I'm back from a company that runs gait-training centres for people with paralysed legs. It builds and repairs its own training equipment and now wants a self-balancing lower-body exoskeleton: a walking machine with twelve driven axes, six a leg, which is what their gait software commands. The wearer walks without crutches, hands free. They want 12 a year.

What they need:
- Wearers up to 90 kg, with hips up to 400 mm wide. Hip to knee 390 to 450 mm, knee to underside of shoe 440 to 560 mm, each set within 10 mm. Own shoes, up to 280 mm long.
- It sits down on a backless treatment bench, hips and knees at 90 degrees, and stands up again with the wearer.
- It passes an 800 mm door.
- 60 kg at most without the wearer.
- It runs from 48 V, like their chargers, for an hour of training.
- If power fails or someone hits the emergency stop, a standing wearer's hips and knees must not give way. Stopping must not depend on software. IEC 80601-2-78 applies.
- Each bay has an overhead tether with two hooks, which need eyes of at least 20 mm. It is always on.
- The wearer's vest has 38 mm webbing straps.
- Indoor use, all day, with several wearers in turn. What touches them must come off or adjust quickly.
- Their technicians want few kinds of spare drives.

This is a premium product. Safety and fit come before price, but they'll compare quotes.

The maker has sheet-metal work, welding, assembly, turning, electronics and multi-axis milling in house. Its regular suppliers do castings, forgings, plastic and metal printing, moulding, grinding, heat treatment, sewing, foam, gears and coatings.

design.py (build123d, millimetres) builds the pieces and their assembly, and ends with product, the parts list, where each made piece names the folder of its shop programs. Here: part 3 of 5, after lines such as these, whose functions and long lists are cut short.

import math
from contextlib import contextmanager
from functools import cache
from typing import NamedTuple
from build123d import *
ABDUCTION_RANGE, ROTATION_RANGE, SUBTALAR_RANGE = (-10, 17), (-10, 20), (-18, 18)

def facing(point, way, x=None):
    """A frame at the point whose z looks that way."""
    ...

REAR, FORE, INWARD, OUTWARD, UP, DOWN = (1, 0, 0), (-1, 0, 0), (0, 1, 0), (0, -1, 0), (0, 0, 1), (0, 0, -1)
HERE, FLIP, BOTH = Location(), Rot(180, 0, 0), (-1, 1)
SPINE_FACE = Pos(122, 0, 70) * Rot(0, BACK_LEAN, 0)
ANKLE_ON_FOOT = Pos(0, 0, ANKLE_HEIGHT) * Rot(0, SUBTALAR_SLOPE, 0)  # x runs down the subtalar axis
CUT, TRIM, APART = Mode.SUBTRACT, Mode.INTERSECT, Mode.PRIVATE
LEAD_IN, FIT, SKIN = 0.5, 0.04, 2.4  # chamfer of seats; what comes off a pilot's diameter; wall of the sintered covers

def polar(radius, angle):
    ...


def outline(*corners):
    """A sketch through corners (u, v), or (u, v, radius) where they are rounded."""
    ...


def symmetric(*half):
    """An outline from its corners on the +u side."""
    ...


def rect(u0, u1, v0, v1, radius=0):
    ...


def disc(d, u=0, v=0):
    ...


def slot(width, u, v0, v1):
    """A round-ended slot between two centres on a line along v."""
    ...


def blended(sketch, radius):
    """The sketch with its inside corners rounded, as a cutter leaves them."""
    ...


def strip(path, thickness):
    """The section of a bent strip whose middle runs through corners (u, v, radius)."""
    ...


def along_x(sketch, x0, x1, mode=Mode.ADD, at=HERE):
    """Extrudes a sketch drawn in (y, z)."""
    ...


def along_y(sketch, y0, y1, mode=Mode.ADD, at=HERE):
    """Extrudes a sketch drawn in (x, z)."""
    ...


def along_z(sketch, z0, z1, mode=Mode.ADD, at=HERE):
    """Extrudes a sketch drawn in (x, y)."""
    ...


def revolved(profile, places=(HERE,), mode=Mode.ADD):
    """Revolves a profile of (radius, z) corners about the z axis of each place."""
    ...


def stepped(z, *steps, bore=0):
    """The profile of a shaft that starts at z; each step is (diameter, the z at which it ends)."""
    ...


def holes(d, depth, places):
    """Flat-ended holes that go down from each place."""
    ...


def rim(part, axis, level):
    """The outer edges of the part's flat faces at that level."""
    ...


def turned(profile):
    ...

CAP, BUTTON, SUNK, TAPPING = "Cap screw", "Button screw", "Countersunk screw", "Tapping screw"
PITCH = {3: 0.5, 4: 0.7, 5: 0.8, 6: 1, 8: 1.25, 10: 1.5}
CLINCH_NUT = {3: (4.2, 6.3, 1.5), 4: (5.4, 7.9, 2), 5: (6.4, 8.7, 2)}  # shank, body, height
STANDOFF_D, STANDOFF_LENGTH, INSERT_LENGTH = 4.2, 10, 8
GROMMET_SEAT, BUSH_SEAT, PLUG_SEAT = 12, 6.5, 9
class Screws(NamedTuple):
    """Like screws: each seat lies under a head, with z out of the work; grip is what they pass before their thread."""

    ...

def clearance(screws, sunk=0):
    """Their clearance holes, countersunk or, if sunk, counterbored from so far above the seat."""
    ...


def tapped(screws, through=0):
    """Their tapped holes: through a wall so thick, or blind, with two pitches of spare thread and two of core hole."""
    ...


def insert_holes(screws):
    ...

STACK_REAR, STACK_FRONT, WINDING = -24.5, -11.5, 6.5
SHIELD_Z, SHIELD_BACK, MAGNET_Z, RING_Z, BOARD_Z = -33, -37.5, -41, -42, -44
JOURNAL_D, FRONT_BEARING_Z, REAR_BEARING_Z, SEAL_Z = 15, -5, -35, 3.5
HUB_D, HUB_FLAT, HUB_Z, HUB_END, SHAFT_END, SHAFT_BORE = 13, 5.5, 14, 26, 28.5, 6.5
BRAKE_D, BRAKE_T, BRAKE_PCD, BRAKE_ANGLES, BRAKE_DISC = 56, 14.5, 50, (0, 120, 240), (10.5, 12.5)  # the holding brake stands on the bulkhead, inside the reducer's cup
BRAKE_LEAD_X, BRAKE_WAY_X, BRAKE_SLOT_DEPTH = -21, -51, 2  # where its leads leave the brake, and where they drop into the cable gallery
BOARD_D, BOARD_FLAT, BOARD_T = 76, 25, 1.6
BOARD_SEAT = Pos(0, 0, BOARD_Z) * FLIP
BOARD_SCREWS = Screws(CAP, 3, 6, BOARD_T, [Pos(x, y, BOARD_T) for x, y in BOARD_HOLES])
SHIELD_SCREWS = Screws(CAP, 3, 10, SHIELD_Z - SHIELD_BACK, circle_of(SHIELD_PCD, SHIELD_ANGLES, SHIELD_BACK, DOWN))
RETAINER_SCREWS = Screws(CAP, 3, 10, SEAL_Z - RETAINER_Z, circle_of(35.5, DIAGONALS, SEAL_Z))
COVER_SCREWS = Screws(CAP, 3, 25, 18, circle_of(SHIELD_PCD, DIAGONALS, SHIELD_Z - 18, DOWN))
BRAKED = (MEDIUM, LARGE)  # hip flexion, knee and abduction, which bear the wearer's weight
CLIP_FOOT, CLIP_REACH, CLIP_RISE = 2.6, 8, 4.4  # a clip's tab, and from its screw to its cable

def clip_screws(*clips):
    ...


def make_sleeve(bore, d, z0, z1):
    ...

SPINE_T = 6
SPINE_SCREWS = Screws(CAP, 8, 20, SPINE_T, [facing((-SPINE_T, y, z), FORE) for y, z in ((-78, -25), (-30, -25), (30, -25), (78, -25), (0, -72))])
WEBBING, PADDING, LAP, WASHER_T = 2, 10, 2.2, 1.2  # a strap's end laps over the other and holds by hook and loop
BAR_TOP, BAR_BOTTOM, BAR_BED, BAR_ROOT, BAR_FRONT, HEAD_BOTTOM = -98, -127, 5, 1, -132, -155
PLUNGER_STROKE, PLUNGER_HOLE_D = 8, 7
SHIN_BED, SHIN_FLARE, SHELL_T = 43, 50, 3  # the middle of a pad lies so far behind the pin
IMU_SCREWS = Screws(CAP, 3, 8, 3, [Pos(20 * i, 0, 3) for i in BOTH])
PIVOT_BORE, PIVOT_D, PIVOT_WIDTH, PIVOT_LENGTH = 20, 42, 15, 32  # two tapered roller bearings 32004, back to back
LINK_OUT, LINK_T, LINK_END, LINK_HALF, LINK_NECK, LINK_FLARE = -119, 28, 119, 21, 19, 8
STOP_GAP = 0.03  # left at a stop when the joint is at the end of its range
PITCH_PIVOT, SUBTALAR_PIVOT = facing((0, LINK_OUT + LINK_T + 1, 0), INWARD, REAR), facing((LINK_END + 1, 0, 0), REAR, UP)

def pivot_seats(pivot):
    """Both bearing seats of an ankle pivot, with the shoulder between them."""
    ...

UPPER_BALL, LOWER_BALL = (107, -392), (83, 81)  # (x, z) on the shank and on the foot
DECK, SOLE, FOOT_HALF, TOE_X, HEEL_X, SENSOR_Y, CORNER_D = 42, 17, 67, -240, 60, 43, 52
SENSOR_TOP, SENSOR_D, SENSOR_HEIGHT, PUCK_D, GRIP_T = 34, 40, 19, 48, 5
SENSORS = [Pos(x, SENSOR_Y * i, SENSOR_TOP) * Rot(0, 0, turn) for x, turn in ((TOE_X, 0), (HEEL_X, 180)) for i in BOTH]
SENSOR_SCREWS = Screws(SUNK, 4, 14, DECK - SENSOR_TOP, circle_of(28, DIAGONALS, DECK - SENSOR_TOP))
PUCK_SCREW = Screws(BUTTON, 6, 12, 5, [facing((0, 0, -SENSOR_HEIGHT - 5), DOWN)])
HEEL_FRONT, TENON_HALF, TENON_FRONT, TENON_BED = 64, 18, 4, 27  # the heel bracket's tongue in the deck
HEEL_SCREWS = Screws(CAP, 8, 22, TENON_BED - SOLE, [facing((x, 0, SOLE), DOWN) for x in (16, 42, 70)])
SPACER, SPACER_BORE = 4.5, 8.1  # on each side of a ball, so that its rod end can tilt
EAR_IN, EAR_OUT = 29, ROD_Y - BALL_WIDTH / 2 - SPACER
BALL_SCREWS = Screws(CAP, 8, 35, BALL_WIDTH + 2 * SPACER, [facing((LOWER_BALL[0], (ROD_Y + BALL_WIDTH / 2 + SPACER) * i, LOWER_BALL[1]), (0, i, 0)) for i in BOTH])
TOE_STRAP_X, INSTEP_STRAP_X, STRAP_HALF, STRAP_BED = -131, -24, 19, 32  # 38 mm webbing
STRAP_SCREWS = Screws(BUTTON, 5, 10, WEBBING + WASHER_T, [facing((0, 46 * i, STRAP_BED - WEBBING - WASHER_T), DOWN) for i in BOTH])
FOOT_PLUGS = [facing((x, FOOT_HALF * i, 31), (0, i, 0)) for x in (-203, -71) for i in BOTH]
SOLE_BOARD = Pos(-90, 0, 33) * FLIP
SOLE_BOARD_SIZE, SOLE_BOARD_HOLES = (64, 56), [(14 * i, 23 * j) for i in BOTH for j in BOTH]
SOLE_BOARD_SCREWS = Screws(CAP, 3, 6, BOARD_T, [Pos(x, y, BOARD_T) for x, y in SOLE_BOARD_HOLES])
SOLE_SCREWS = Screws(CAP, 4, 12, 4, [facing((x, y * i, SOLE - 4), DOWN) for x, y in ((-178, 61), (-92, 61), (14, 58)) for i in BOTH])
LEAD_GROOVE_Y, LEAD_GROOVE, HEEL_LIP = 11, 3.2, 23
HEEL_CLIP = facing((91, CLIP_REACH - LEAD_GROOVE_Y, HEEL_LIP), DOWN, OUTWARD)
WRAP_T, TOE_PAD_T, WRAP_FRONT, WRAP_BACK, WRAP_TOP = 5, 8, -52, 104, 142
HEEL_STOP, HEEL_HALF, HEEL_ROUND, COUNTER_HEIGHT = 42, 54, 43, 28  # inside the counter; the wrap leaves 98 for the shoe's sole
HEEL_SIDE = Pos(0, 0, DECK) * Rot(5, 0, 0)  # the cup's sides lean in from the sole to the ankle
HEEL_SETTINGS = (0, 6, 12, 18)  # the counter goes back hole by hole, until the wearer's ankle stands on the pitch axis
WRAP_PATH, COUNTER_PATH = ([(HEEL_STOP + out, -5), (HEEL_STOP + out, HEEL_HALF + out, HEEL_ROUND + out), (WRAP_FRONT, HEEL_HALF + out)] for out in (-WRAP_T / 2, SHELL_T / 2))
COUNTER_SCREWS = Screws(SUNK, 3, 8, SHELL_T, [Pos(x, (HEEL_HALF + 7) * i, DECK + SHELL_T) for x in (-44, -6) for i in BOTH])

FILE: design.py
def make_pivot_cup():
    return turned([(19, 0), (PIVOT_D / 2, 0), (PIVOT_D / 2, PIVOT_WIDTH), (16, PIVOT_WIDTH)])


def make_pivot_cone():
    return turned([(PIVOT_BORE / 2, 0.6), (PIVOT_BORE / 2 + 0.6, 0), (15, 0), (18.77, 1), (16.17, PIVOT_WIDTH - 1), (13, PIVOT_WIDTH), (PIVOT_BORE / 2, PIVOT_WIDTH)])


def make_pivot_spacer():
    """It is ground to the gap measured between its two cones, less 0.02 for their preload."""
    return make_sleeve(PIVOT_BORE + 0.2, 25, PIVOT_WIDTH, PIVOT_LENGTH - PIVOT_WIDTH)


def make_ball_spacer():
    return turned([(SPACER_BORE / 2, 0), (7, 0), (7, 1), (5, SPACER - 1), (5, SPACER), (SPACER_BORE / 2, SPACER)])


def make_heel_bracket():
    with BuildPart() as bracket:
        x, z = LOWER_BALL
        start = SUBTALAR_PIVOT.position.X
        along_x(outline((-25, -60), (25, -60), (25, 25, 13), (-25, 25, 13)), start, start + PIVOT_LENGTH, at=ANKLE_ON_FOOT)
        ear = outline((start - 16, -60), (start + 13, -60), (start + 13, 0), (start + 4, 8, 6), (start - 16, 8, 11))
        along_y(ear, -EAR_OUT, EAR_OUT, at=ANKLE_ON_FOOT)
        along, down = polar(1, SUBTALAR_RANGE[1])
        stop = [(y, (LINK_NECK + STOP_GAP - y * along) / down, r) for y, r in ((EAR_IN, 4.5), (LINK_NECK + 3.5, 0))]
        along_x(symmetric((EAR_IN, -70), *stop, (LINK_NECK + 3.5, 20)), start - 16, start, CUT, ANKLE_ON_FOOT)  # the link's flanks meet these slopes at the ends of its roll
        along_y(rect(HEEL_FRONT, 150, DECK, 130), -50, 50, TRIM)
        along_z(rect(TENON_FRONT, 97, FIT - TENON_HALF, TENON_HALF - FIT, 7), TENON_BED, DECK)
        along_z(rect(86, 96, -10, 10, 3), HEEL_LIP, TENON_BED)  # the lead's clip
        pivot_seats(ANKLE_ON_FOOT * SUBTALAR_PIVOT)
        tapped(both_sides(clip_screws(HEEL_CLIP)))
        tapped(BALL_SCREWS, EAR_OUT - LINK_NECK)
        tapped(HEEL_SCREWS._replace(seats=HEEL_SCREWS.seats[:2]), DECK - TENON_BED)
        tapped(HEEL_SCREWS._replace(seats=HEEL_SCREWS.seats[2:]))
    return bracket.part


def make_foot_plate():
    with BuildPart() as plate:
        corners = [(sensor.position.X, sensor.position.Y) for sensor in SENSORS]
        along_z(blended(rect(TOE_X, HEEL_X, -FOOT_HALF, FOOT_HALF) + rect(TOE_X - 20, HEEL_X + 24, -SENSOR_Y, SENSOR_Y) + [disc(CORNER_D, *c) for c in corners], 7), SOLE, DECK)
        chamfer(rim(plate, Axis.Z, DECK), 1.5)
        along_z(rect(-206, -2, -55, 55, 7), SOLE, STRAP_BED, CUT)
        bays = rect(-206, -2, -35, 35, 7) + rect(-206, -156, -55, 55, 7) + rect(-106, -49, -55, 55, 7)
        along_z(bays, STRAP_BED, DECK - 3, CUT)
        along_z(rect(TOE_X - 15, -211, -13, 13, 7), SOLE, DECK - 3, CUT)
        revolved(stepped(-7, (7, 0)), [SOLE_BOARD * Pos(*hole) for hole in SOLE_BOARD_HOLES])
        for sensor in SENSORS:
            outward = math.copysign(1, sensor.position.Y * Plane(sensor).x_dir.X)
            along_z(rect(-70, 26, -25 * outward, 70 * outward, 25), SOLE - SENSOR_TOP, -11, CUT, sensor)
            along_z(disc(SENSOR_D + 0.4), -11, 0, CUT, sensor)
            along_z(rect(0, 70, -4.5, 4.5), SOLE - SENSOR_TOP, STRAP_BED - SENSOR_TOP, CUT, sensor)
        along_z(rect(TENON_FRONT - 0.2, 110, -TENON_HALF, TENON_HALF, 7), TENON_BED, DECK, CUT)
        for i in BOTH:
            along_z(rect(-12, 100, LEAD_GROOVE_Y * i - 2.2, LEAD_GROOVE_Y * i + 2.2), SOLE, SOLE + LEAD_GROOVE, CUT)
            for x in (TOE_STRAP_X, INSTEP_STRAP_X):
                along_y(rect(x - STRAP_HALF - 3, x + STRAP_HALF + 3, STRAP_BED - 5, STRAP_BED, 2.5), 50 * i, 70 * i, CUT)
                along_z(rect(x - STRAP_HALF - 5, x + STRAP_HALF + 5, 50 * i, 70 * i) & rect(TOE_X, -9, -80, 80), SOLE, SOLE + 2.5, CUT)  # the rim is relieved under each strap
        for x in (TOE_STRAP_X, INSTEP_STRAP_X):
            tapped(STRAP_SCREWS.moved(Pos(x, 0, 0)), DECK - STRAP_BED)
        for sensor in SENSORS:
            clearance(SENSOR_SCREWS.moved(sensor))
        clearance(HEEL_SCREWS)
        tapped(SOLE_SCREWS)
        for setting in HEEL_SETTINGS:
            tapped(COUNTER_SCREWS.moved(Pos(setting, 0, 0)))
        tapped(SOLE_BOARD_SCREWS.moved(SOLE_BOARD))
        holes(PLUG_SEAT, 4, FOOT_PLUGS)
    return plate.part


def make_force_sensor():
    with BuildPart() as sensor:
        revolved(stepped(-SENSOR_HEIGHT, (16, 3 - SENSOR_HEIGHT), (SENSOR_D, 0)))
        holes(4, 8, SENSOR_SCREWS.mouths())
        holes(6, 9, PUCK_SCREW.mouths())
    return sensor.part


def make_sensor_puck():
    with BuildPart() as puck:
        r, bottom = PUCK_D / 2, GRIP_T - SENSOR_TOP
        revolved([(0, bottom), (r + 3, bottom), (r + 3, bottom + 4), (r, bottom + 7), (r, -12), (r - 2.5, -12), (r - 2.5, -SENSOR_HEIGHT), (0, -SENSOR_HEIGHT)])
        clearance(PUCK_SCREW, 6)
    return puck.part


def make_sole_grip():
    return turned(stepped(0, (PUCK_D + 6, GRIP_T), bore=14))


def make_sole_cover():
    with BuildPart() as cover:
        along_z(rect(-211, 30, 1 - FOOT_HALF, FOOT_HALF - 1, 8), GRIP_T, SOLE)
        fillet(rim(cover, Axis.Z, GRIP_T), 2)
        along_z(rect(-207, 26, 5 - FOOT_HALF, FOOT_HALF - 5, 5) - [disc(13, s.position.X, s.position.Y) for s in SOLE_SCREWS.seats], GRIP_T + SKIN, SOLE, CUT)
        for x in (-150, -30):
            along_z(rect(x - 1, x + 1, 3 - FOOT_HALF, FOOT_HALF - 3), GRIP_T + 1, SOLE - 3)
        clearance(SOLE_SCREWS, 10)
    return cover.part

def plain_board(size, screws):
    with BuildPart() as board:
        along_z(rect(-size[0] / 2, size[0] / 2, -size[1] / 2, size[1] / 2, 3), 0, BOARD_T)
        holes(3.2, BOARD_T, screws.seats)
    return board.part


def make_sole_board():
    return plain_board(SOLE_BOARD_SIZE, SOLE_BOARD_SCREWS)


STRAP_Y, STRAP_Z, STRAP_ROUND, TOE_CROWN = FOOT_HALF + 2.5, STRAP_BED - WEBBING / 2, 34, 84
STIRRUP_TOP, INSTEP_CROWN = 100, 82  # the instep strap is sewn to two stirrups, and runs forward from them over the shoe, ahead of the ankle
INSTEP = Pos(INSTEP_STRAP_X, 0, 84) * Rot(0, -56, 0)


def arch_paths(y, crown, *foot):
    """A foot strap and the flap that closes it over the shoe, in (y, z); both rise from such a foot."""
    r, other = STRAP_ROUND, [(-c[0], *c[1:]) for c in foot]
    return [*foot, (y, crown, r), (-32, crown)], [*other, (-y, crown + LAP, r + LAP), (y + LAP, crown + LAP, r + LAP), (y + LAP, crown - r - 5)]


STRAP_FOOT = [(37, STRAP_Z), (STRAP_Y, STRAP_Z, 3)]  # from under the deck, out through a slot
STIRRUP_PATH = [*STRAP_FOOT, (STRAP_Y, STIRRUP_TOP)]
TOE_STRAP_PATH, TOE_FLAP_PATH = arch_paths(STRAP_Y, TOE_CROWN, *STRAP_FOOT)
INSTEP_STRAP_PATH, INSTEP_FLAP_PATH = arch_paths(STRAP_Y + WEBBING, INSTEP_CROWN, (STRAP_Y + WEBBING, -12))
TOE_PAD_PATH = [(FOOT_HALF - 2.5, 48), (FOOT_HALF - 2.5, TOE_CROWN - 5, 29), (2.5 - FOOT_HALF, TOE_CROWN - 5, 29), (2.5 - FOOT_HALF, 48)]


def make_foot_strap(path, screwed=True):
    with BuildPart() as strap:
        along_x(strip(path, WEBBING), -STRAP_HALF, STRAP_HALF)
        if screwed:
            clearance(STRAP_SCREWS)
    return strap.part


def make_toe_pad():
    with BuildPart() as pad:
        along_x(strip(TOE_PAD_PATH, TOE_PAD_T), -46, 28)
    return pad.part


def make_heel_counter():
    """It takes the shoe's heel and carries the wrap."""
    with BuildPart() as counter:
        along_z(strip(COUNTER_PATH, SHELL_T), -10, WRAP_TOP, at=HEEL_SIDE)
        along_y(rect(WRAP_FRONT, 60, DECK, DECK + COUNTER_HEIGHT), 0, FOOT_HALF, TRIM)
        along_z(rect(WRAP_FRONT, 2, 0, FOOT_HALF - 1.5, 4) - outline(*COUNTER_PATH, (WRAP_FRONT, -5)), DECK, DECK + SHELL_T)
        mirror(about=Plane.XZ)
        clearance(COUNTER_SCREWS)
    return counter.part


def make_ankle_wrap():
    with BuildPart() as wrap:
        along_z(strip(WRAP_PATH, WRAP_T), 0, WRAP_TOP, at=HEEL_SIDE)
        side = outline((WRAP_FRONT, 0), (60, 0), (60, WRAP_BACK), (-1, WRAP_BACK), (-1, WRAP_TOP, 20), (-46, WRAP_TOP, 25), (WRAP_FRONT, 89, 40))
        along_y(side, -FOOT_HALF, FOOT_HALF, TRIM, HEEL_SIDE)
        split(bisect_by=Plane.ZX)
        mirror(about=Plane.XZ)
    return wrap.part


# ---------------------------------------------------------------- back unit
PANEL_T, PANEL_BOTTOM, PANEL_TOP, LOOP_TOP, LOOP_BAR, TENON_BOTTOM = 32, 3, 342, 532, 42, 262
BOX_HALF, TUB_BOTTOM, TUB_CORNER, BOX_SEAM, BOX_TOP, LID_SEAM, LID_BACK, LID_TOP = 168, 62, 85, 180, 316, 269, 305, 360
SHEET, CHASSIS_HALF, CHASSIS_DEPTH, CHASSIS_BOTTOM, CHASSIS_TOP = 3, 165, 116, 118, 298
TRAY_TOP, TRAY_DEPTH, TRAY_HALF, TRAY_FOOT = 41, 112, 105, 11
CHASSIS_PATH = [(CHASSIS_DEPTH, SHEET / 2 - CHASSIS_HALF), (SHEET / 2, SHEET / 2 - CHASSIS_HALF, 5.5), (SHEET / 2, CHASSIS_HALF - SHEET / 2, 5.5), (CHASSIS_DEPTH, CHASSIS_HALF - SHEET / 2)]
TRAY_PATH = [(SHEET / 2, TRAY_FOOT), (SHEET / 2, TRAY_TOP - SHEET / 2, 5.5), (TRAY_DEPTH - SHEET / 2, TRAY_TOP - SHEET / 2, 5.5), (TRAY_DEPTH - SHEET / 2, TRAY_FOOT)]
CHASSIS_SCREWS = Screws(BUTTON, 5, 10, SHEET, [facing((SHEET, 142 * i, z), REAR) for i in BOTH for z in (132, 192, 252)])
TRAY_SCREWS = Screws(BUTTON, 5, 12, SPINE_T + SHEET, [facing((-SPINE_T, y, 19), FORE) for y in (-92, 0, 92)])
BATTERY_SCREWS = Screws(BUTTON, 5, 10, 3 + SHEET, [facing((TRAY_DEPTH + 3, 25 * i, 19), REAR) for i in BOTH])
PANEL_SCREWS = Screws(CAP, 4, 12, SPINE_T, [facing((0, y * i, z), REAR) for i in BOTH for y, z in ((112, 56), (70, 306))])
LOOP_SCREWS = Screws(BUTTON, 5, 12, SPINE_T, [facing((0, 143 * i, 306), REAR) for i in BOTH])
LOOP_SIDE_SCREWS = Screws(TAPPING, 3.5, 16, 5, [facing((-14, 159 * i, 297), (0, i, 0)) for i in BOTH])
RIB_Y, RIB_WIDTH, RIB_FRONT, SPINE_TOP = 108, 8, -26, PANEL_TOP - 3.5  # two ribs run from the pelvis beam up to the tether eyes
TETHER_EYES = Screws(CAP, 10, 15, 0, [facing((0, RIB_Y * i, 326), REAR, UP) for i in BOTH])
EYE_WELL, EYE_WELL_FLOOR = (54, 26), 301  # each eye swivels in a well of the hood
LOOP_CREST = Pos(-PANEL_T / 2, 0, 445) * Rot(0, 25, 0)
STRAP_GUIDES = [LOOP_CREST * facing((PANEL_T / 2, 52 * i, 79), REAR, UP) for i in BOTH]
GUIDE_SCREWS = Screws(TAPPING, 3.5, 13, 3, [Pos(0, 29 * i, 3) for i in BOTH])
RAIL_X, RAIL_T, RAIL_POSTS = -54, 5, [(48 * i, z) for i in BOTH for z in (4, 56)]
RAIL_FRONT_SCREWS = Screws(BUTTON, 6, 16, RAIL_T, [facing((RAIL_X - RAIL_T, y, z), FORE) for y, z in RAIL_POSTS])
RAIL_REAR_SCREWS = Screws(BUTTON, 6, 16, SPINE_T, [facing((0, y, z), REAR) for y, z in RAIL_POSTS])
TUB_SCREWS = Screws(CAP, 4, 12, 6, [facing((6, 142 * i, z), REAR) for i in BOTH for z in (62, 96)])
LID_FIXINGS = Screws(CAP, 4, 12, 5, [facing((LID_SEAM + 5, y * i, z), REAR) for i in BOTH for y, z in ((70, TUB_BOTTOM + 9), (135, LID_TOP - 9))])
HANDLE, HANDLE_SPAN, HANDLE_BAR = Pos(236, -BOX_HALF, 263), 69, 25
HANDLE_SCREWS = Screws(CAP, 6, 16, BOX_HALF - CHASSIS_HALF + SHEET, [facing((0, BOX_HALF - CHASSIS_HALF + SHEET, HANDLE_SPAN * i), INWARD) for i in BOTH])
HOOD_FIXING = Screws(BUTTON, 4, 10, BOX_HALF - CHASSIS_HALF + SHEET, [facing((187, -BOX_HALF, 343), OUTWARD)])
HOOD_PLUGS = [facing((156, -BOX_HALF, 274), OUTWARD), SPINE_FACE * Pos(74, -153, BOX_TOP)]
STOP_WELL = 20  # the button's head stands 10 proud of the lid, between the therapist's hands
STOP_BUTTON = facing((LID_BACK - STOP_WELL, -70, 285), REAR, UP)
KEYPAD = facing((LID_BACK, 0, 205), REAR, INWARD)  # start, stand, walk, turn, halt and sit, with the charge gauge
KEYPAD_SCREWS = Screws(TAPPING, 3.5, 9.5, SKIN, [facing((54 * i, 19 * j, -SKIN), DOWN) for i in BOTH for j in BOTH])
BATTERY_PANEL = facing((TRAY_DEPTH + 3, 0, TRAY_TOP + 38), REAR, INWARD)  # the pack's main switch and charging socket
POWER_BOARD, POWER_BOARD_SIZE = facing((STANDOFF_LENGTH, -61, 222), REAR, INWARD), (144, 120)
POWER_BOARD_HOLES = [(67 * i, 55 * j) for i in BOTH for j in BOTH] + [(17 * i, -55 * i) for i in BOTH]
POWER_BOARD_SCREWS = Screws(CAP, 3, 6, BOARD_T, [Pos(x, y, BOARD_T) for x, y in POWER_BOARD_HOLES])
COMPUTER = facing((SHEET, 80, 216), REAR, INWARD)
COMPUTER_SCREWS = Screws(BUTTON, 4, 10, 3 + SHEET, [Pos(40 * i, 57 * j, 3) for i in BOTH for j in BOTH])
TRUNK_IMU = facing((SHEET, -20, 142), REAR, INWARD)
TRUNK_IMU_SCREWS = IMU_SCREWS._replace(grip=3 + SHEET).moved(TRUNK_IMU)
DUMP_RESISTOR = facing((SHEET, 56, 136), REAR, INWARD)  # the chassis is its heat sink
DUMP_SCREWS = Screws(CAP, 3, 8, 2.5 + SHEET, [Pos(19.85 * i, 10.7 * i, 2.5) for i in BOTH])
SPINE_CLIP = facing((0, -120, 80), REAR, OUTWARD)
FAN = facing((LID_BACK - SKIN, 60, 285), FORE, UP)
FAN_SCREWS = Screws(TAPPING, 3.5, 9.5, SKIN, [facing((25 * i, 25 * j, -SKIN), DOWN) for i in BOTH for j in BOTH])
VENT_PITCH, VENTS = 7.3, 22


def across(place):
    """The same place on the other side of the robot's middle."""
    plane, other = Plane(place), lambda v: (v.X, -v.Y, v.Z)
    return facing(other(plane.origin), other(plane.z_dir), other(plane.x_dir))


def both_sides(screws):
    return screws._replace(seats=[*screws.seats, *map(across, screws.seats)])


def clinch_holes(screws):
    holes(CLINCH_NUT[screws.d][0], SHEET, [mouth * FLIP for mouth in screws.mouths()])


def spine_ribs():
    rib = strip([(20, -76), (56, -25, 40), (RIB_Y, 110, 80), (RIB_Y, SPINE_TOP)], RIB_WIDTH)
    boss = outline((RIB_Y, 288), (RIB_Y + 11, 312, 8), (RIB_Y + 11, SPINE_TOP), (RIB_Y - 11, SPINE_TOP), (RIB_Y - 11, 312, 8))
    left = blended(rib + boss, 11)
    return Sketch([left, -left.mirror(Plane.YZ)])


def make_spine():
    with BuildPart() as spine:
        frame = symmetric((22, -86, 10), (98, -40, 10), (98, 4, 10), (153, 48, 10), (153, SPINE_TOP, 6))
        window = symmetric((34, 32, 14), (34, 72, 8), (78, 72, 14), (98, 124, 14), (98, 280, 14), (84, 294, 14), (56, 294, 8), (56, 320, 14))
        along_x(frame - window - [Pos(130 * i, z) * rect(-16, 16, -16, 16, 6.5) for i in BOTH for z in (162, 222, 279)], -SPINE_T, 0)
        along_x(spine_ribs(), RIB_FRONT, -SPINE_T)
        for screws in (SPINE_SCREWS, TRAY_SCREWS, PANEL_SCREWS, LOOP_SCREWS, RAIL_REAR_SCREWS):
            clearance(screws)
        for screws in (CHASSIS_SCREWS, TUB_SCREWS, both_sides(clip_screws(SPINE_CLIP))):
            tapped(screws, SPINE_T)
        tapped(TETHER_EYES)
    return spine.part


def make_chassis():
    with BuildPart() as chassis:
        along_z(strip(CHASSIS_PATH, SHEET), CHASSIS_BOTTOM, CHASSIS_TOP)
        along_y(rect(26, 84, 152, 250, 12), -BOX_HALF, BOX_HALF, CUT)
        along_x(rect(42, 118, 176, 256, 12) + rect(-124, -4, 176, 264, 12), 0, SHEET, CUT)
        clearance(CHASSIS_SCREWS)
        clearance(both_sides(HANDLE_SCREWS.moved(SPINE_FACE.inverse() * HANDLE)))
        for screws in (both_sides(HOOD_FIXING.moved(SPINE_FACE.inverse())), COMPUTER_SCREWS.moved(COMPUTER), TRUNK_IMU_SCREWS, DUMP_SCREWS.moved(DUMP_RESISTOR)):
            clinch_holes(screws)
        holes(STANDOFF_D, STANDOFF_LENGTH, [POWER_BOARD * Pos(*hole) for hole in POWER_BOARD_HOLES])
    return chassis.part


def make_battery_tray():
    with BuildPart() as tray:
        along_y(strip(TRAY_PATH, SHEET), -TRAY_HALF, TRAY_HALF)
        along_z(rect(28, 88, -80, 80, 12), TRAY_TOP - SHEET, TRAY_TOP, CUT)
        clinch_holes(TRAY_SCREWS)
        clinch_holes(BATTERY_SCREWS)
    return tray.part


def panel_skin(inset):
    with BuildPart() as skin:
        along_x(symmetric((195 - inset, PANEL_BOTTOM + inset, 85 - inset), (160 - inset, PANEL_TOP - inset)), inset - PANEL_T, 0)
        fillet([e for e in rim(skin, Axis.X, inset - PANEL_T) if e.center().Z < PANEL_TOP - 5], 10 - inset)
    return skin.part


def make_back_panel():
    with BuildPart() as panel:
        add(panel_skin(0))
        add(panel_skin(SKIN), mode=CUT)
        for z in (100, 175, 250):  # ribs
            add(along_x(rect(-200, 200, z - 1, z + 1), -PANEL_T, -16, APART) & panel_skin(1))
        revolved(stepped(1 + SPINE_T - PANEL_T, (11, 0)), PANEL_SCREWS.mouths())
        revolved(stepped(-LOOP_SIDE_SCREWS.grip, (12, 4)), LOOP_SIDE_SCREWS.seats)
        insert_holes(PANEL_SCREWS)
        clearance(LOOP_SIDE_SCREWS, 10)
        along_x(rect(-108, 108, -20, 14), -SPINE_T - 0.3, 0, CUT)
        for i in BOTH:
            along_z(rect(-26.3, -SPINE_T + 0.3, 121.7 * i, 154.3 * i, 3), PANEL_TOP - 5, PANEL_TOP, CUT)
            along_z(rect(RIB_FRONT - 0.5, 0, (RIB_Y - 10) * i, (RIB_Y + 5) * i), 90, 260, CUT)  # the spine's ribs cross the panel's
            along_z(rect(RIB_FRONT - 0.5, 0, 61 * i, 75 * i), PANEL_BOTTOM, 12, CUT)
        for y, z in RAIL_POSTS:
            along_x(disc(14.6, y, z), -PANEL_T, -SPINE_T, CUT)
    return panel.part


def loop_body(inset):
    with BuildPart() as loop:
        foot = PANEL_TOP + 0.3 + inset
        window = symmetric((160 - LOOP_BAR + inset, PANEL_TOP - 8 - inset, 32 + inset), (136 - LOOP_BAR + inset, LOOP_TOP - LOOP_BAR + inset, 32 + inset))
        arch = symmetric((160 - inset, foot), (128 - inset, LOOP_TOP - inset, 72 - inset)) - window
        along_x(arch, -60, 80)
        bend, tip = LOOP_CREST.position, (LOOP_CREST * Pos(0, 0, 120)).position
        along_y(strip([(bend.X, PANEL_TOP - 10), (bend.X, bend.Z, 60), (tip.X, tip.Z)], PANEL_T - 2 * inset), -200, 200, TRIM)
    return loop.part


def make_back_loop():
    with BuildPart() as loop:
        add(loop_body(0))
        flanks = [f for f in loop.faces() if abs(f.normal_at().X) > 0.5]
        fillet([e for f in flanks for e in f.edges() if e.center().Z > PANEL_TOP + 1 and sum(e in g.edges() for g in flanks) == 1], 10)
        add(loop_body(5), mode=CUT)
        for i in BOTH:
            along_z(rect(-26, -SPINE_T, 122 * i, 154 * i, 3), TENON_BOTTOM, PANEL_TOP + 1)  # tenons
            along_z(disc(6, -21, 128 * i), TENON_BOTTOM, PANEL_TOP + 8, CUT)  # lets the powder out
        insert_holes(LOOP_SCREWS)
        for guide in STRAP_GUIDES:
            revolved(stepped(-14, (9, -3)), [guide * mouth for mouth in GUIDE_SCREWS.mouths()])
            along_z(rect(-40, 40, -20, 20), -2.5, 1, CUT, guide)  # the shoulder strap passes under its guide
        holes(2.8, 12, LOOP_SIDE_SCREWS.mouths())
        holes(2.8, 12, [guide * mouth for guide in STRAP_GUIDES for mouth in GUIDE_SCREWS.mouths()])
    return loop.part


def make_strap_guide():
    with BuildPart() as guide:
        along_z(rect(-10, 10, -36, 36, 8) - slot(7, 0, -17, 17), 0, 3)  # for 38 mm webbing
        clearance(GUIDE_SCREWS)
    return guide.part


def make_harness_rail():
    """The patient's own vest is strapped through its slots."""
    with BuildPart() as rail:
        along_x(rect(-60, 60, -10, 168, 16) - [rect(9 * i, 47 * i, 70, 156, 5) for i in BOTH], RAIL_X - RAIL_T, RAIL_X)
        clearance(RAIL_FRONT_SCREWS)
    return rail.part


def make_rail_post():
    with BuildPart() as post:
        length = -RAIL_X - SPINE_T
        revolved([(0, 0), (7 - LEAD_IN, 0), (7, LEAD_IN), (7, length - LEAD_IN), (7 - LEAD_IN, length), (0, length)])
        tapped(RAIL_FRONT_SCREWS._replace(seats=[Pos(0, 0, length + RAIL_T), Pos(0, 0, -RAIL_T) * FLIP]))
    return post.part


def box_sketch(inset, top, corner):
    """The electronics box from behind, in (y, z)."""
    return symmetric((BOX_HALF - inset, TUB_BOTTOM + inset, TUB_CORNER - inset), (BOX_HALF - inset, top - inset, corner))


def make_battery_tub():
    with BuildPart() as tub:
        along_x(box_sketch(0, BOX_SEAM - 1, 0), 100, LID_SEAM)
        along_x(box_sketch(SKIN, BOX_SEAM + 10, 0), 100, LID_SEAM, CUT)
        for i in BOTH:
            add(along_x(rect(135 * i, 180 * i, 52, 105, 4), 0, TUB_SCREWS.grip, APART, SPINE_FACE) & along_x(box_sketch(1, BOX_SEAM, 0), 100, LID_SEAM, APART))
            along_z(rect(100, 152, 119 * i, 135 * i, 7), 50, 110, CUT)  # the leg's loom passes
        along_x(rect(-200, 200, -40, 200), -60, 0, CUT, SPINE_FACE)
        low = LID_FIXINGS._replace(seats=[seat for seat in LID_FIXINGS.seats if seat.position.Z < BOX_SEAM])
        for seat in low.seats:
            along_x(rect(seat.position.Y - 6, seat.position.Y + 6, TUB_BOTTOM + 1, seat.position.Z + 6, 1), LID_SEAM - 14, LID_SEAM)
        insert_holes(low)
        clearance(TUB_SCREWS.moved(SPINE_FACE))
    return tub.part


def make_electronics_hood():
    with BuildPart() as hood:
        along_x(rect(-BOX_HALF, BOX_HALF, 60, BOX_TOP, 6), 0, 170, at=SPINE_FACE)
        room = along_x(rect(-CHASSIS_HALF, CHASSIS_HALF, 50, BOX_TOP - SKIN, 3.5), 0, 170, APART, SPINE_FACE)
        add(room - along_x(rect(-BOX_HALF, BOX_HALF, LID_TOP - SKIN, 420), LID_SEAM - SKIN, LID_SEAM, APART), mode=CUT)
        for i in BOTH:
            for wall, mode in ((SKIN, Mode.ADD), (0, CUT)):
                deep, half = (size + wall for size in EYE_WELL)
                well = outline((0, -half), (deep, -half, 12 + wall), (deep, half, 12 + wall), (0, half))
                along_z(Pos(0, RIB_Y * i) * well, EYE_WELL_FLOOR - wall, BOX_TOP, mode, SPINE_FACE)
        along_x(rect(-200, 200, BOX_SEAM + 1, 420), 100, LID_SEAM, TRIM)
        high = LID_FIXINGS._replace(seats=[seat for seat in LID_FIXINGS.seats if seat.position.Z > BOX_SEAM])
        for seat in high.seats:
            along_x(rect(seat.position.Y - 6, seat.position.Y + 6, seat.position.Z - 6, LID_TOP + 11.8, 1), LID_SEAM - 14, LID_SEAM)
        insert_holes(high)
        clearance(both_sides(HANDLE_SCREWS.moved(HANDLE)))
        clearance(both_sides(HOOD_FIXING))
        holes(PLUG_SEAT, 3, [*HOOD_PLUGS, *map(across, HOOD_PLUGS)])
    return hood.part


def make_vented_lid():
    with BuildPart() as lid:
        along_x(box_sketch(0, LID_TOP, 6), LID_SEAM, LID_BACK)
        fillet(rim(lid, Axis.X, LID_BACK), 4)
        chamfer(rim(lid, Axis.X, LID_SEAM), 0.8)
        along_x(box_sketch(SKIN, LID_TOP, 3.5), LID_SEAM, LID_BACK - SKIN, CUT)
        along_y(Sketch([rect(277, 298, 171 + VENT_PITCH * k, 174 + VENT_PITCH * k, 1) for k in range(VENTS)]), -200, 200, CUT)
        along_z(Sketch([slot(4, x, -half, half) for x, half in ((-21, 12), (-14, 20), (-7, 24), (0, 25), (7, 24), (14, 20), (21, 12))]), -5, 1, CUT, FAN)
        revolved(stepped(0, (13, LID_BACK - LID_SEAM - 1)), LID_FIXINGS.mouths())
        revolved([(0, -3), (29, -3), (42, STOP_WELL - 1), (0, STOP_WELL - 1)], [STOP_BUTTON])
        revolved([(0, 0), (27, 0), (40, STOP_WELL), (0, STOP_WELL)], [STOP_BUTTON], CUT)
        holes(22.3, 3, [STOP_BUTTON])  # IEC 60947-5-1 mounting hole
        well = along_z(rect(-38, 38, -23, 23, 8), 1, 80, APART, SPINE_FACE * BATTERY_PANEL)
        add(well & along_x(box_sketch(0, LID_TOP, 6), 200, LID_BACK - 1, APART))
        along_z(rect(-36, 36, -21, 21, 6), 0, 80, CUT, SPINE_FACE * BATTERY_PANEL)
        clearance(LID_FIXINGS, 40)
        clearance(FAN_SCREWS.moved(FAN))
        clearance(KEYPAD_SCREWS.moved(KEYPAD))
        holes(16, SKIN, [KEYPAD])
    return lid.part


def make_handle():
    with BuildPart() as handle:
        half = [(0, HANDLE_SPAN), (-22, HANDLE_SPAN, 22), (-48, HANDLE_SPAN - 16, 22)]
        along_x(strip(half + [(c[0], -c[1], *c[2:]) for c in reversed(half)], HANDLE_BAR), -HANDLE_BAR / 2, HANDLE_BAR / 2)
        fillet([e for i in BOTH for e in rim(handle, Axis.X, i * HANDLE_BAR / 2) if e.center().Y < -1], 10)
        tapped(HANDLE_SCREWS)
    return handle.part


def make_power_board():
    return plain_board(POWER_BOARD_SIZE, POWER_BOARD_SCREWS)


def make_battery():
    with BuildPart() as battery:
        along_y(rect(26, TRAY_DEPTH + 3, TRAY_TOP, TRAY_TOP + 70, 4), -118, 118)
        along_x(rect(-38, 38, TRAY_FOOT + 1, TRAY_TOP + 8, 4), TRAY_DEPTH, TRAY_DEPTH + 3)
        along_z(rect(-25, -10, -10.5, 10.5, 1) + (disc(22, 14) - disc(16, 14)), 0, 4, at=BATTERY_PANEL)
        clearance(BATTERY_SCREWS)
    return battery.part


def make_computer():
    with BuildPart() as computer:
        along_z(rect(-50, 50, -63, 63, 4), 0, 3)
        along_z(rect(-52, 52, -51, 51, 5), 3, 36)
        along_z(Sketch([rect(x - 1, x + 1, -48, 48) for x in range(-48, 49, 8)]), 36, 48)
        clearance(COMPUTER_SCREWS)
    return computer.part


def make_fan():
    with BuildPart() as fan:
        along_z(rect(-30, 30, -30, 30, 4) - disc(57) + disc(26), 0, 15)
        along_z(rect(-29, 29, -1.5, 1.5) + rect(-1.5, 1.5, -29, 29), 0, 2)
        along_z(Sketch([Rot(0, 0, 360 / 7 * k) * outline((12, -3), (27, -3), (25, 10), (12, 3)) for k in range(7)]), 6, 8)
        holes(2.8, 15, FAN_SCREWS.mouths())
    return fan.part


def make_stop_button():
    return turned([(0, -42), (10.5, -42), (10.5, -14), (11, -14), (11, 0), (15, 0), (15, 8), (9, 8), (9, 16), (19, 16), (19, 30, 8), (0, 30)])


def make_keypad():
    with BuildPart() as keypad:
        along_z(rect(-60, 60, -25, 25, 5), 0, 9)
        along_z(Sketch([disc(14, x, -7) for x in range(-45, 46, 18)] + [rect(-30, 30, 9, 16, 2)]), 9, 10)
        holes(2.8, 8, KEYPAD_SCREWS.mouths())
    return keypad.part


def make_dump_resistor():
    with BuildPart() as resistor:
        along_x(rect(-7, 7, -5, 15, 4) & rect(-7, 7, 0, 15), -25, 25)
        along_z(rect(-25, 25, -14, 14), 0, 2.5)
        along_z(rect(-8, 8, -3, 3, 1), 15, 19)  # the thermostat
        clearance(DUMP_SCREWS)
    return resistor.part


def make_tether_eye():
    with BuildPart() as eye:
        revolved(stepped(-TETHER_EYES.length, (TETHER_EYES.d, 0), (25, 9)))
        with Locations(Pos(0, 0, 24) * Rot(90, 0, 0)):
            Torus(17.5, 5)
    return eye.part


def make_plunger_body():
    with BuildPart() as body:
        revolved(stepped(HEAD_BOTTOM - BAR_BOTTOM + 1, (12, 0)))
        along_z(outline(*[polar(8, a) for a in range(0, 360, 60)]), 0, 8)
        holes(6, 40, [Pos(0, 0, 8)])
    return body.part


def make_plunger_knob():
    tip = HEAD_BOTTOM - BAR_BOTTOM - PLUNGER_STROKE + 1
    return turned([(0, tip), (2.4, tip), (2.97, tip + 1), (2.97, 8), (10, 8), (10, 23, 4), (14, 26), (14, 32, 2), (0, 32)])


def make_plunger_button():
    return turned([(0, 32), (8, 32), (8, 37, 3), (0, 37)])


# ---------------------------------------------------------------- putting it together
PLACES, BODIES, JOINS, GROUPS, ORDER = {}, {"pelvis": []}, [], [], []
JOINTS, STOPS, COUPLES, LOOPS, DRIVES, HARNESSES, TOOLS = [], [], [], [], [], [], []
BENCH = [ORDER]  # the list of steps that is being written is the last


def numbers(vector):
    return [round(v, 5) for v in vector]


def back(place):
    """The way from which something comes that goes in along the place's z."""
    return place * FLIP


def toward(frame, way):
    return frame * facing((0, 0, 0), way)


class Side:
    """Places copies, which are all given as for the left leg, on the left or on the right."""

    def __init__(self, name):
        self.name, self.sign, self.body = name, -1 if name == "right" else 1, "pelvis"

    def mirrored(self, v):
        return Vector(v.X, self.sign * v.Y, v.Z)

    def point(self, frame, *at):
        return numbers(self.mirrored((frame * Pos(*at or (0, 0, 0))).position))

    def way(self, frame, way=UP):
        return numbers(self.mirrored((frame * Pos(*way)).position - frame.position).normalized())

    def path(self, frame, *moves):
        return [[far * v for v in self.way(frame, way)] for way, far in moves]

    def axis(self, frame, way=UP):
        """A hinge's axis: like angles give mirrored poses."""
        return [self.sign * v for v in self.way(frame, way)]

    def named(self, name):
        return name if name == "pelvis" else f"{self.name} {name}"

    def place(self, piece, at, body=None, even="XZ"):
        """One copy. A name that ends in * is a handed piece; the others are even about the plane named."""
        plane, piece = Plane(at), piece.replace("*", " " + self.name)
        x, z = (self.mirrored(v) * (self.sign if even == flips else 1) for v, flips in ((plane.x_dir, "YZ"), (plane.z_dir, "XY")))
        PLACES.setdefault(piece, []).append(facing(self.mirrored(plane.origin), z, x))
        copy = f"{piece}-{len(PLACES[piece])}"
        BODIES.setdefault(self.named(body or self.body), []).append(copy)
        return copy

    def step(self, copies, comes=None, travel=60, **more):
        BENCH[-1].append({"put": list(copies), **({"from": self.way(comes), "travel": travel} if comes else {}), **more})

    def put(self, piece, at, comes=None, travel=60, join=None, **how):
        """One copy as a step: it comes from where the z of comes looks."""
        copy = self.place(piece, at, **how)
        self.step([copy], comes, travel)
        if join:
            JOINS.append([copy, *join])
        return copy

    def pressed(self, piece, places, host, travel=20, behind=False):
        return [self.put(piece, at, back(at) if behind else at, travel, (host, "press")) for at in places]

    def screw(self, screws, frame, **more):
        """Screws that point the same way go in at one step."""
        batches = {}
        for seat in screws.moved(frame).seats:
            batches.setdefault(tuple(round(v, 3) for v in self.way(seat)), (seat, []))[1].append(self.place(screw_name(*screws[:3]), seat))
        for seat, copies in batches.values():
            self.step(copies, seat, screws.length + 12, **more)
        return [copy for _, copies in batches.values() for copy in copies]

    def fix_strap(self, screws, frame):
        for seat in screws.moved(frame).seats:
            self.put("Strap washer", seat, seat, 10)
        self.screw(screws, frame)

    def clinch(self, screws, frame, host):
        self.pressed(f"Clinch nut M{screws.d}", [frame * mouth * FLIP for mouth in screws.mouths()], host, 8)

    def inserts(self, screws, frame, host):
        # Knurled inserts are melted in, not pressed cold
        self.pressed(f"Insert M{screws.d}", [frame * mouth for mouth in screws.mouths()], host, 12)

    def clip(self, at, piece="Cable clip"):
        copy = self.put(piece, at, at, 20)
        self.screw(clip_screws(HERE), at)
        return {"by": copy, "at": self.point(at, CLIP_REACH, 0, CLIP_RISE), "along": self.way(at, INWARD)}

    def grommet(self, at, host, piece="Grommet"):
        return {"by": self.put(piece, at, at, 9, (host, "snap")), "at": self.point(at, 0, 0, -2), "along": self.way(at)}

    @contextmanager
    def group(self, name, comes, travel=150):
        """What is built aside, and then put on as one."""
        BENCH.append([])
        yield
        GROUPS.append({"group": self.named(name), "steps": BENCH.pop()})
        self.step(["@" + self.named(name)], comes, travel)

    def hinge(self, name, on, moves, frame, way=UP, **more):
        JOINTS.append({"name": self.named(name), "type": "hinge", "on": self.named(on), "moves": self.named(moves), "at": self.point(frame), "axis": self.axis(frame, way), **more})

    def slide(self, name, on, moves, frame, way, travel, **more):
        JOINTS.append({"name": self.named(name), "type": "slide", "on": self.named(on), "moves": self.named(moves), "at": self.point(frame), "axis": self.way(frame, way),
                       "range": travel, **more})

    def lock(self, name, screws, frame):
        """A screw in a row of holes; gives its copy, and the state in which it frees the slide."""
        on, self.body, seat, out = self.body, name, frame * screws.seats[0], 360 * screws.length / PITCH[screws.d]
        JOINTS.append({"name": self.named(name), "type": "screw", "on": self.named(on), "moves": self.named(name), "at": self.point(seat), "axis": self.way(seat),
                       "pitch": PITCH[screws.d], "range": [0, out], "comes_out": True})
        return self.screw(screws, frame)[0], {self.named(name): out}

    def stop(self, joint, at, *between):
        STOPS.append({"joint": self.named(joint), "at": at, "between": between})


def screw_name(kind, d, length):
    return f"{kind} {'' if kind == TAPPING else 'M'}{d}x{length}"


class RotaryJoint:
    """One of the eight strain-wave joints."""

    def __init__(self, side, name, frame, reducer, turn, housing, output, rated, peak, speed, output_frame=None, stance=0):
        self.side, self.name, self.frame, self.reducer, self.turn = side, name, frame, reducer, turn
        self.housing, self.output, self.rating = housing, output, {"rated": rated, "peak": peak, "speed": speed}
        self.output_frame, self.stance = output_frame or frame, stance

    def fill(self, housing):
        """Motor, bearings, brake, seal, reducer and board go into the housing."""
        s, f, r, spins = self.side, self.frame, self.reducer, self.name + " rotor"
        at, s.body = lambda z: f * Pos(0, 0, z), self.housing
        self.stator = s.put("Stator", f, back(f))  # the end shield clamps it
        fixed = [s.place("Front bearing outer", at(FRONT_BEARING_Z)), s.place("Front bearing inner", at(FRONT_BEARING_Z), spins)]
        s.step(fixed, f)
        with s.group(spins, back(f), 90):  # it is pressed home against a sleeve on the fixed bearing's inner ring
            shaft = s.put("Rotor shaft", f, body=spins)
            rotor = s.put("Rotor", at(STACK_REAR), back(f), join=(shaft, "glue"), body=spins)
            floating = [s.place("Rear bearing outer", at(REAR_BEARING_Z)), s.place("Rear bearing inner", at(REAR_BEARING_Z), spins)]
            s.step(floating, back(f))
        JOINS.extend([bearing[1], shaft, "press"] for bearing in (fixed, floating))
        s.put(f"Circlip {JOURNAL_D}", f, f, 30, (shaft, "snap"), body=spins)
        if r in BRAKED:
            self.brake, friction = s.place(f"Brake {r.size}", f), s.place(f"Brake disc {r.size}", f, spins)
            s.step([self.brake, friction], f)
            JOINS.append([friction, shaft, "glue"])  # retaining compound holds the hub against the end of the flat, which carries the torque
            self.potted = {"by": "glue", "on": housing, "at": s.point(f, -36, 0, -BRAKE_SLOT_DEPTH / 2), "along": s.way(f, FORE)}
            with s.group(self.name + " brake cover", f, 40):
                s.put("Hub seal", at(BRAKE_T), back(f), join=(s.put(f"Brake cover {r.size}", f), "press"))
            s.screw(r.brake_screws(), f)
        else:
            with s.group(self.name + " retainer", f, 40):
                s.put("Shaft seal", at(SEAL_Z), f, join=(s.put("Bearing retainer", f), "press"))
            s.screw(RETAINER_SCREWS, f)
        hub = s.put("Encoder hub", f, back(f), join=(shaft, "glue"), body=spins)
        s.put("Wave spring", at(REAR_BEARING_Z - 0.8), back(f))
        shield = s.put("End shield", f, back(f))
        s.screw(SHIELD_SCREWS, f)
        s.put("Encoder ring", at(RING_Z), back(f), join=(hub, "glue"), body=spins)
        unit = [s.place(f"Flexspline {r.size}", f), s.place(f"Circular spline {r.size}", self.output_frame, self.output), s.place(f"Wave generator {r.size}", f, spins)]
        s.step(unit, f)
        JOINS.append([unit[2], shaft, "glue"])  # retaining compound takes up the play; the flat carries the torque, shoulder and circlip the thrust
        s.put(f"Circlip {HUB_D}", f, f, 30, (shaft, "snap"), body=spins)
        self.block = s.put(f"Stop block {r.size}", f, f)
        s.screw(r.ring_screws(), f)
        s.put("Gap pad", f, back(f), join=(shield, "glue"))
        self.board = s.put("Servo board", f * BOARD_SEAT, back(f))
        self.last = s.screw(BOARD_SCREWS, f * BOARD_SEAT)[0]
        s.hinge(spins, self.housing, spins, f)
        DRIVES.append({"joint": s.named(self.name), "by": [self.stator, rotor], **self.rating, "brake": r in BRAKED})

    def prepare(self, link):
        """The output link takes the encoder's rod."""
        s, f, self.link = self.side, self.output_frame, link
        rod = s.put("Encoder rod", f, back(f), join=(link, "press"))
        s.put("Encoder magnet", f * Pos(0, 0, MAGNET_Z), back(f), 10, (rod, "glue"))

    def close(self, housing_moves, way):
        """The output's screws; way (1 or -1) tells how the joint's angle counts about the drive's z."""
        s, sense = self.side, -way if housing_moves else way
        s.body, ends = self.output, [sense * angle - self.stance for angle in self.turn]
        self.closed = s.screw(self.reducer.output_screws(), self.output_frame)[0]
        s.hinge(self.name, *(self.housing, self.output)[::-1 if housing_moves else 1], self.frame * Pos(0, 0, self.reducer.ring / 2), (0, 0, way), range=sorted(ends))
        for angle in ends:
            s.stop(self.name, angle, self.link, self.block)
        number = self.block.rpartition("-")[2]
        COUPLES.append({"follows": s.named(self.name + " rotor"), "drive": s.named(self.name), "ratio": sense * (self.reducer.ratio + 1), "unit": True,
                        "between": [f"Wave generator {self.reducer.size}-{number}", f"{'Flexspline' if housing_moves else 'Circular spline'} {self.reducer.size}-{number}"]})

    def cover(self, piece, at=None):
        self.side.body = self.housing
        cover = self.side.put(piece, at or self.frame, back(self.frame), 90)
        self.side.screw(COVER_SCREWS, self.frame)
        return cover
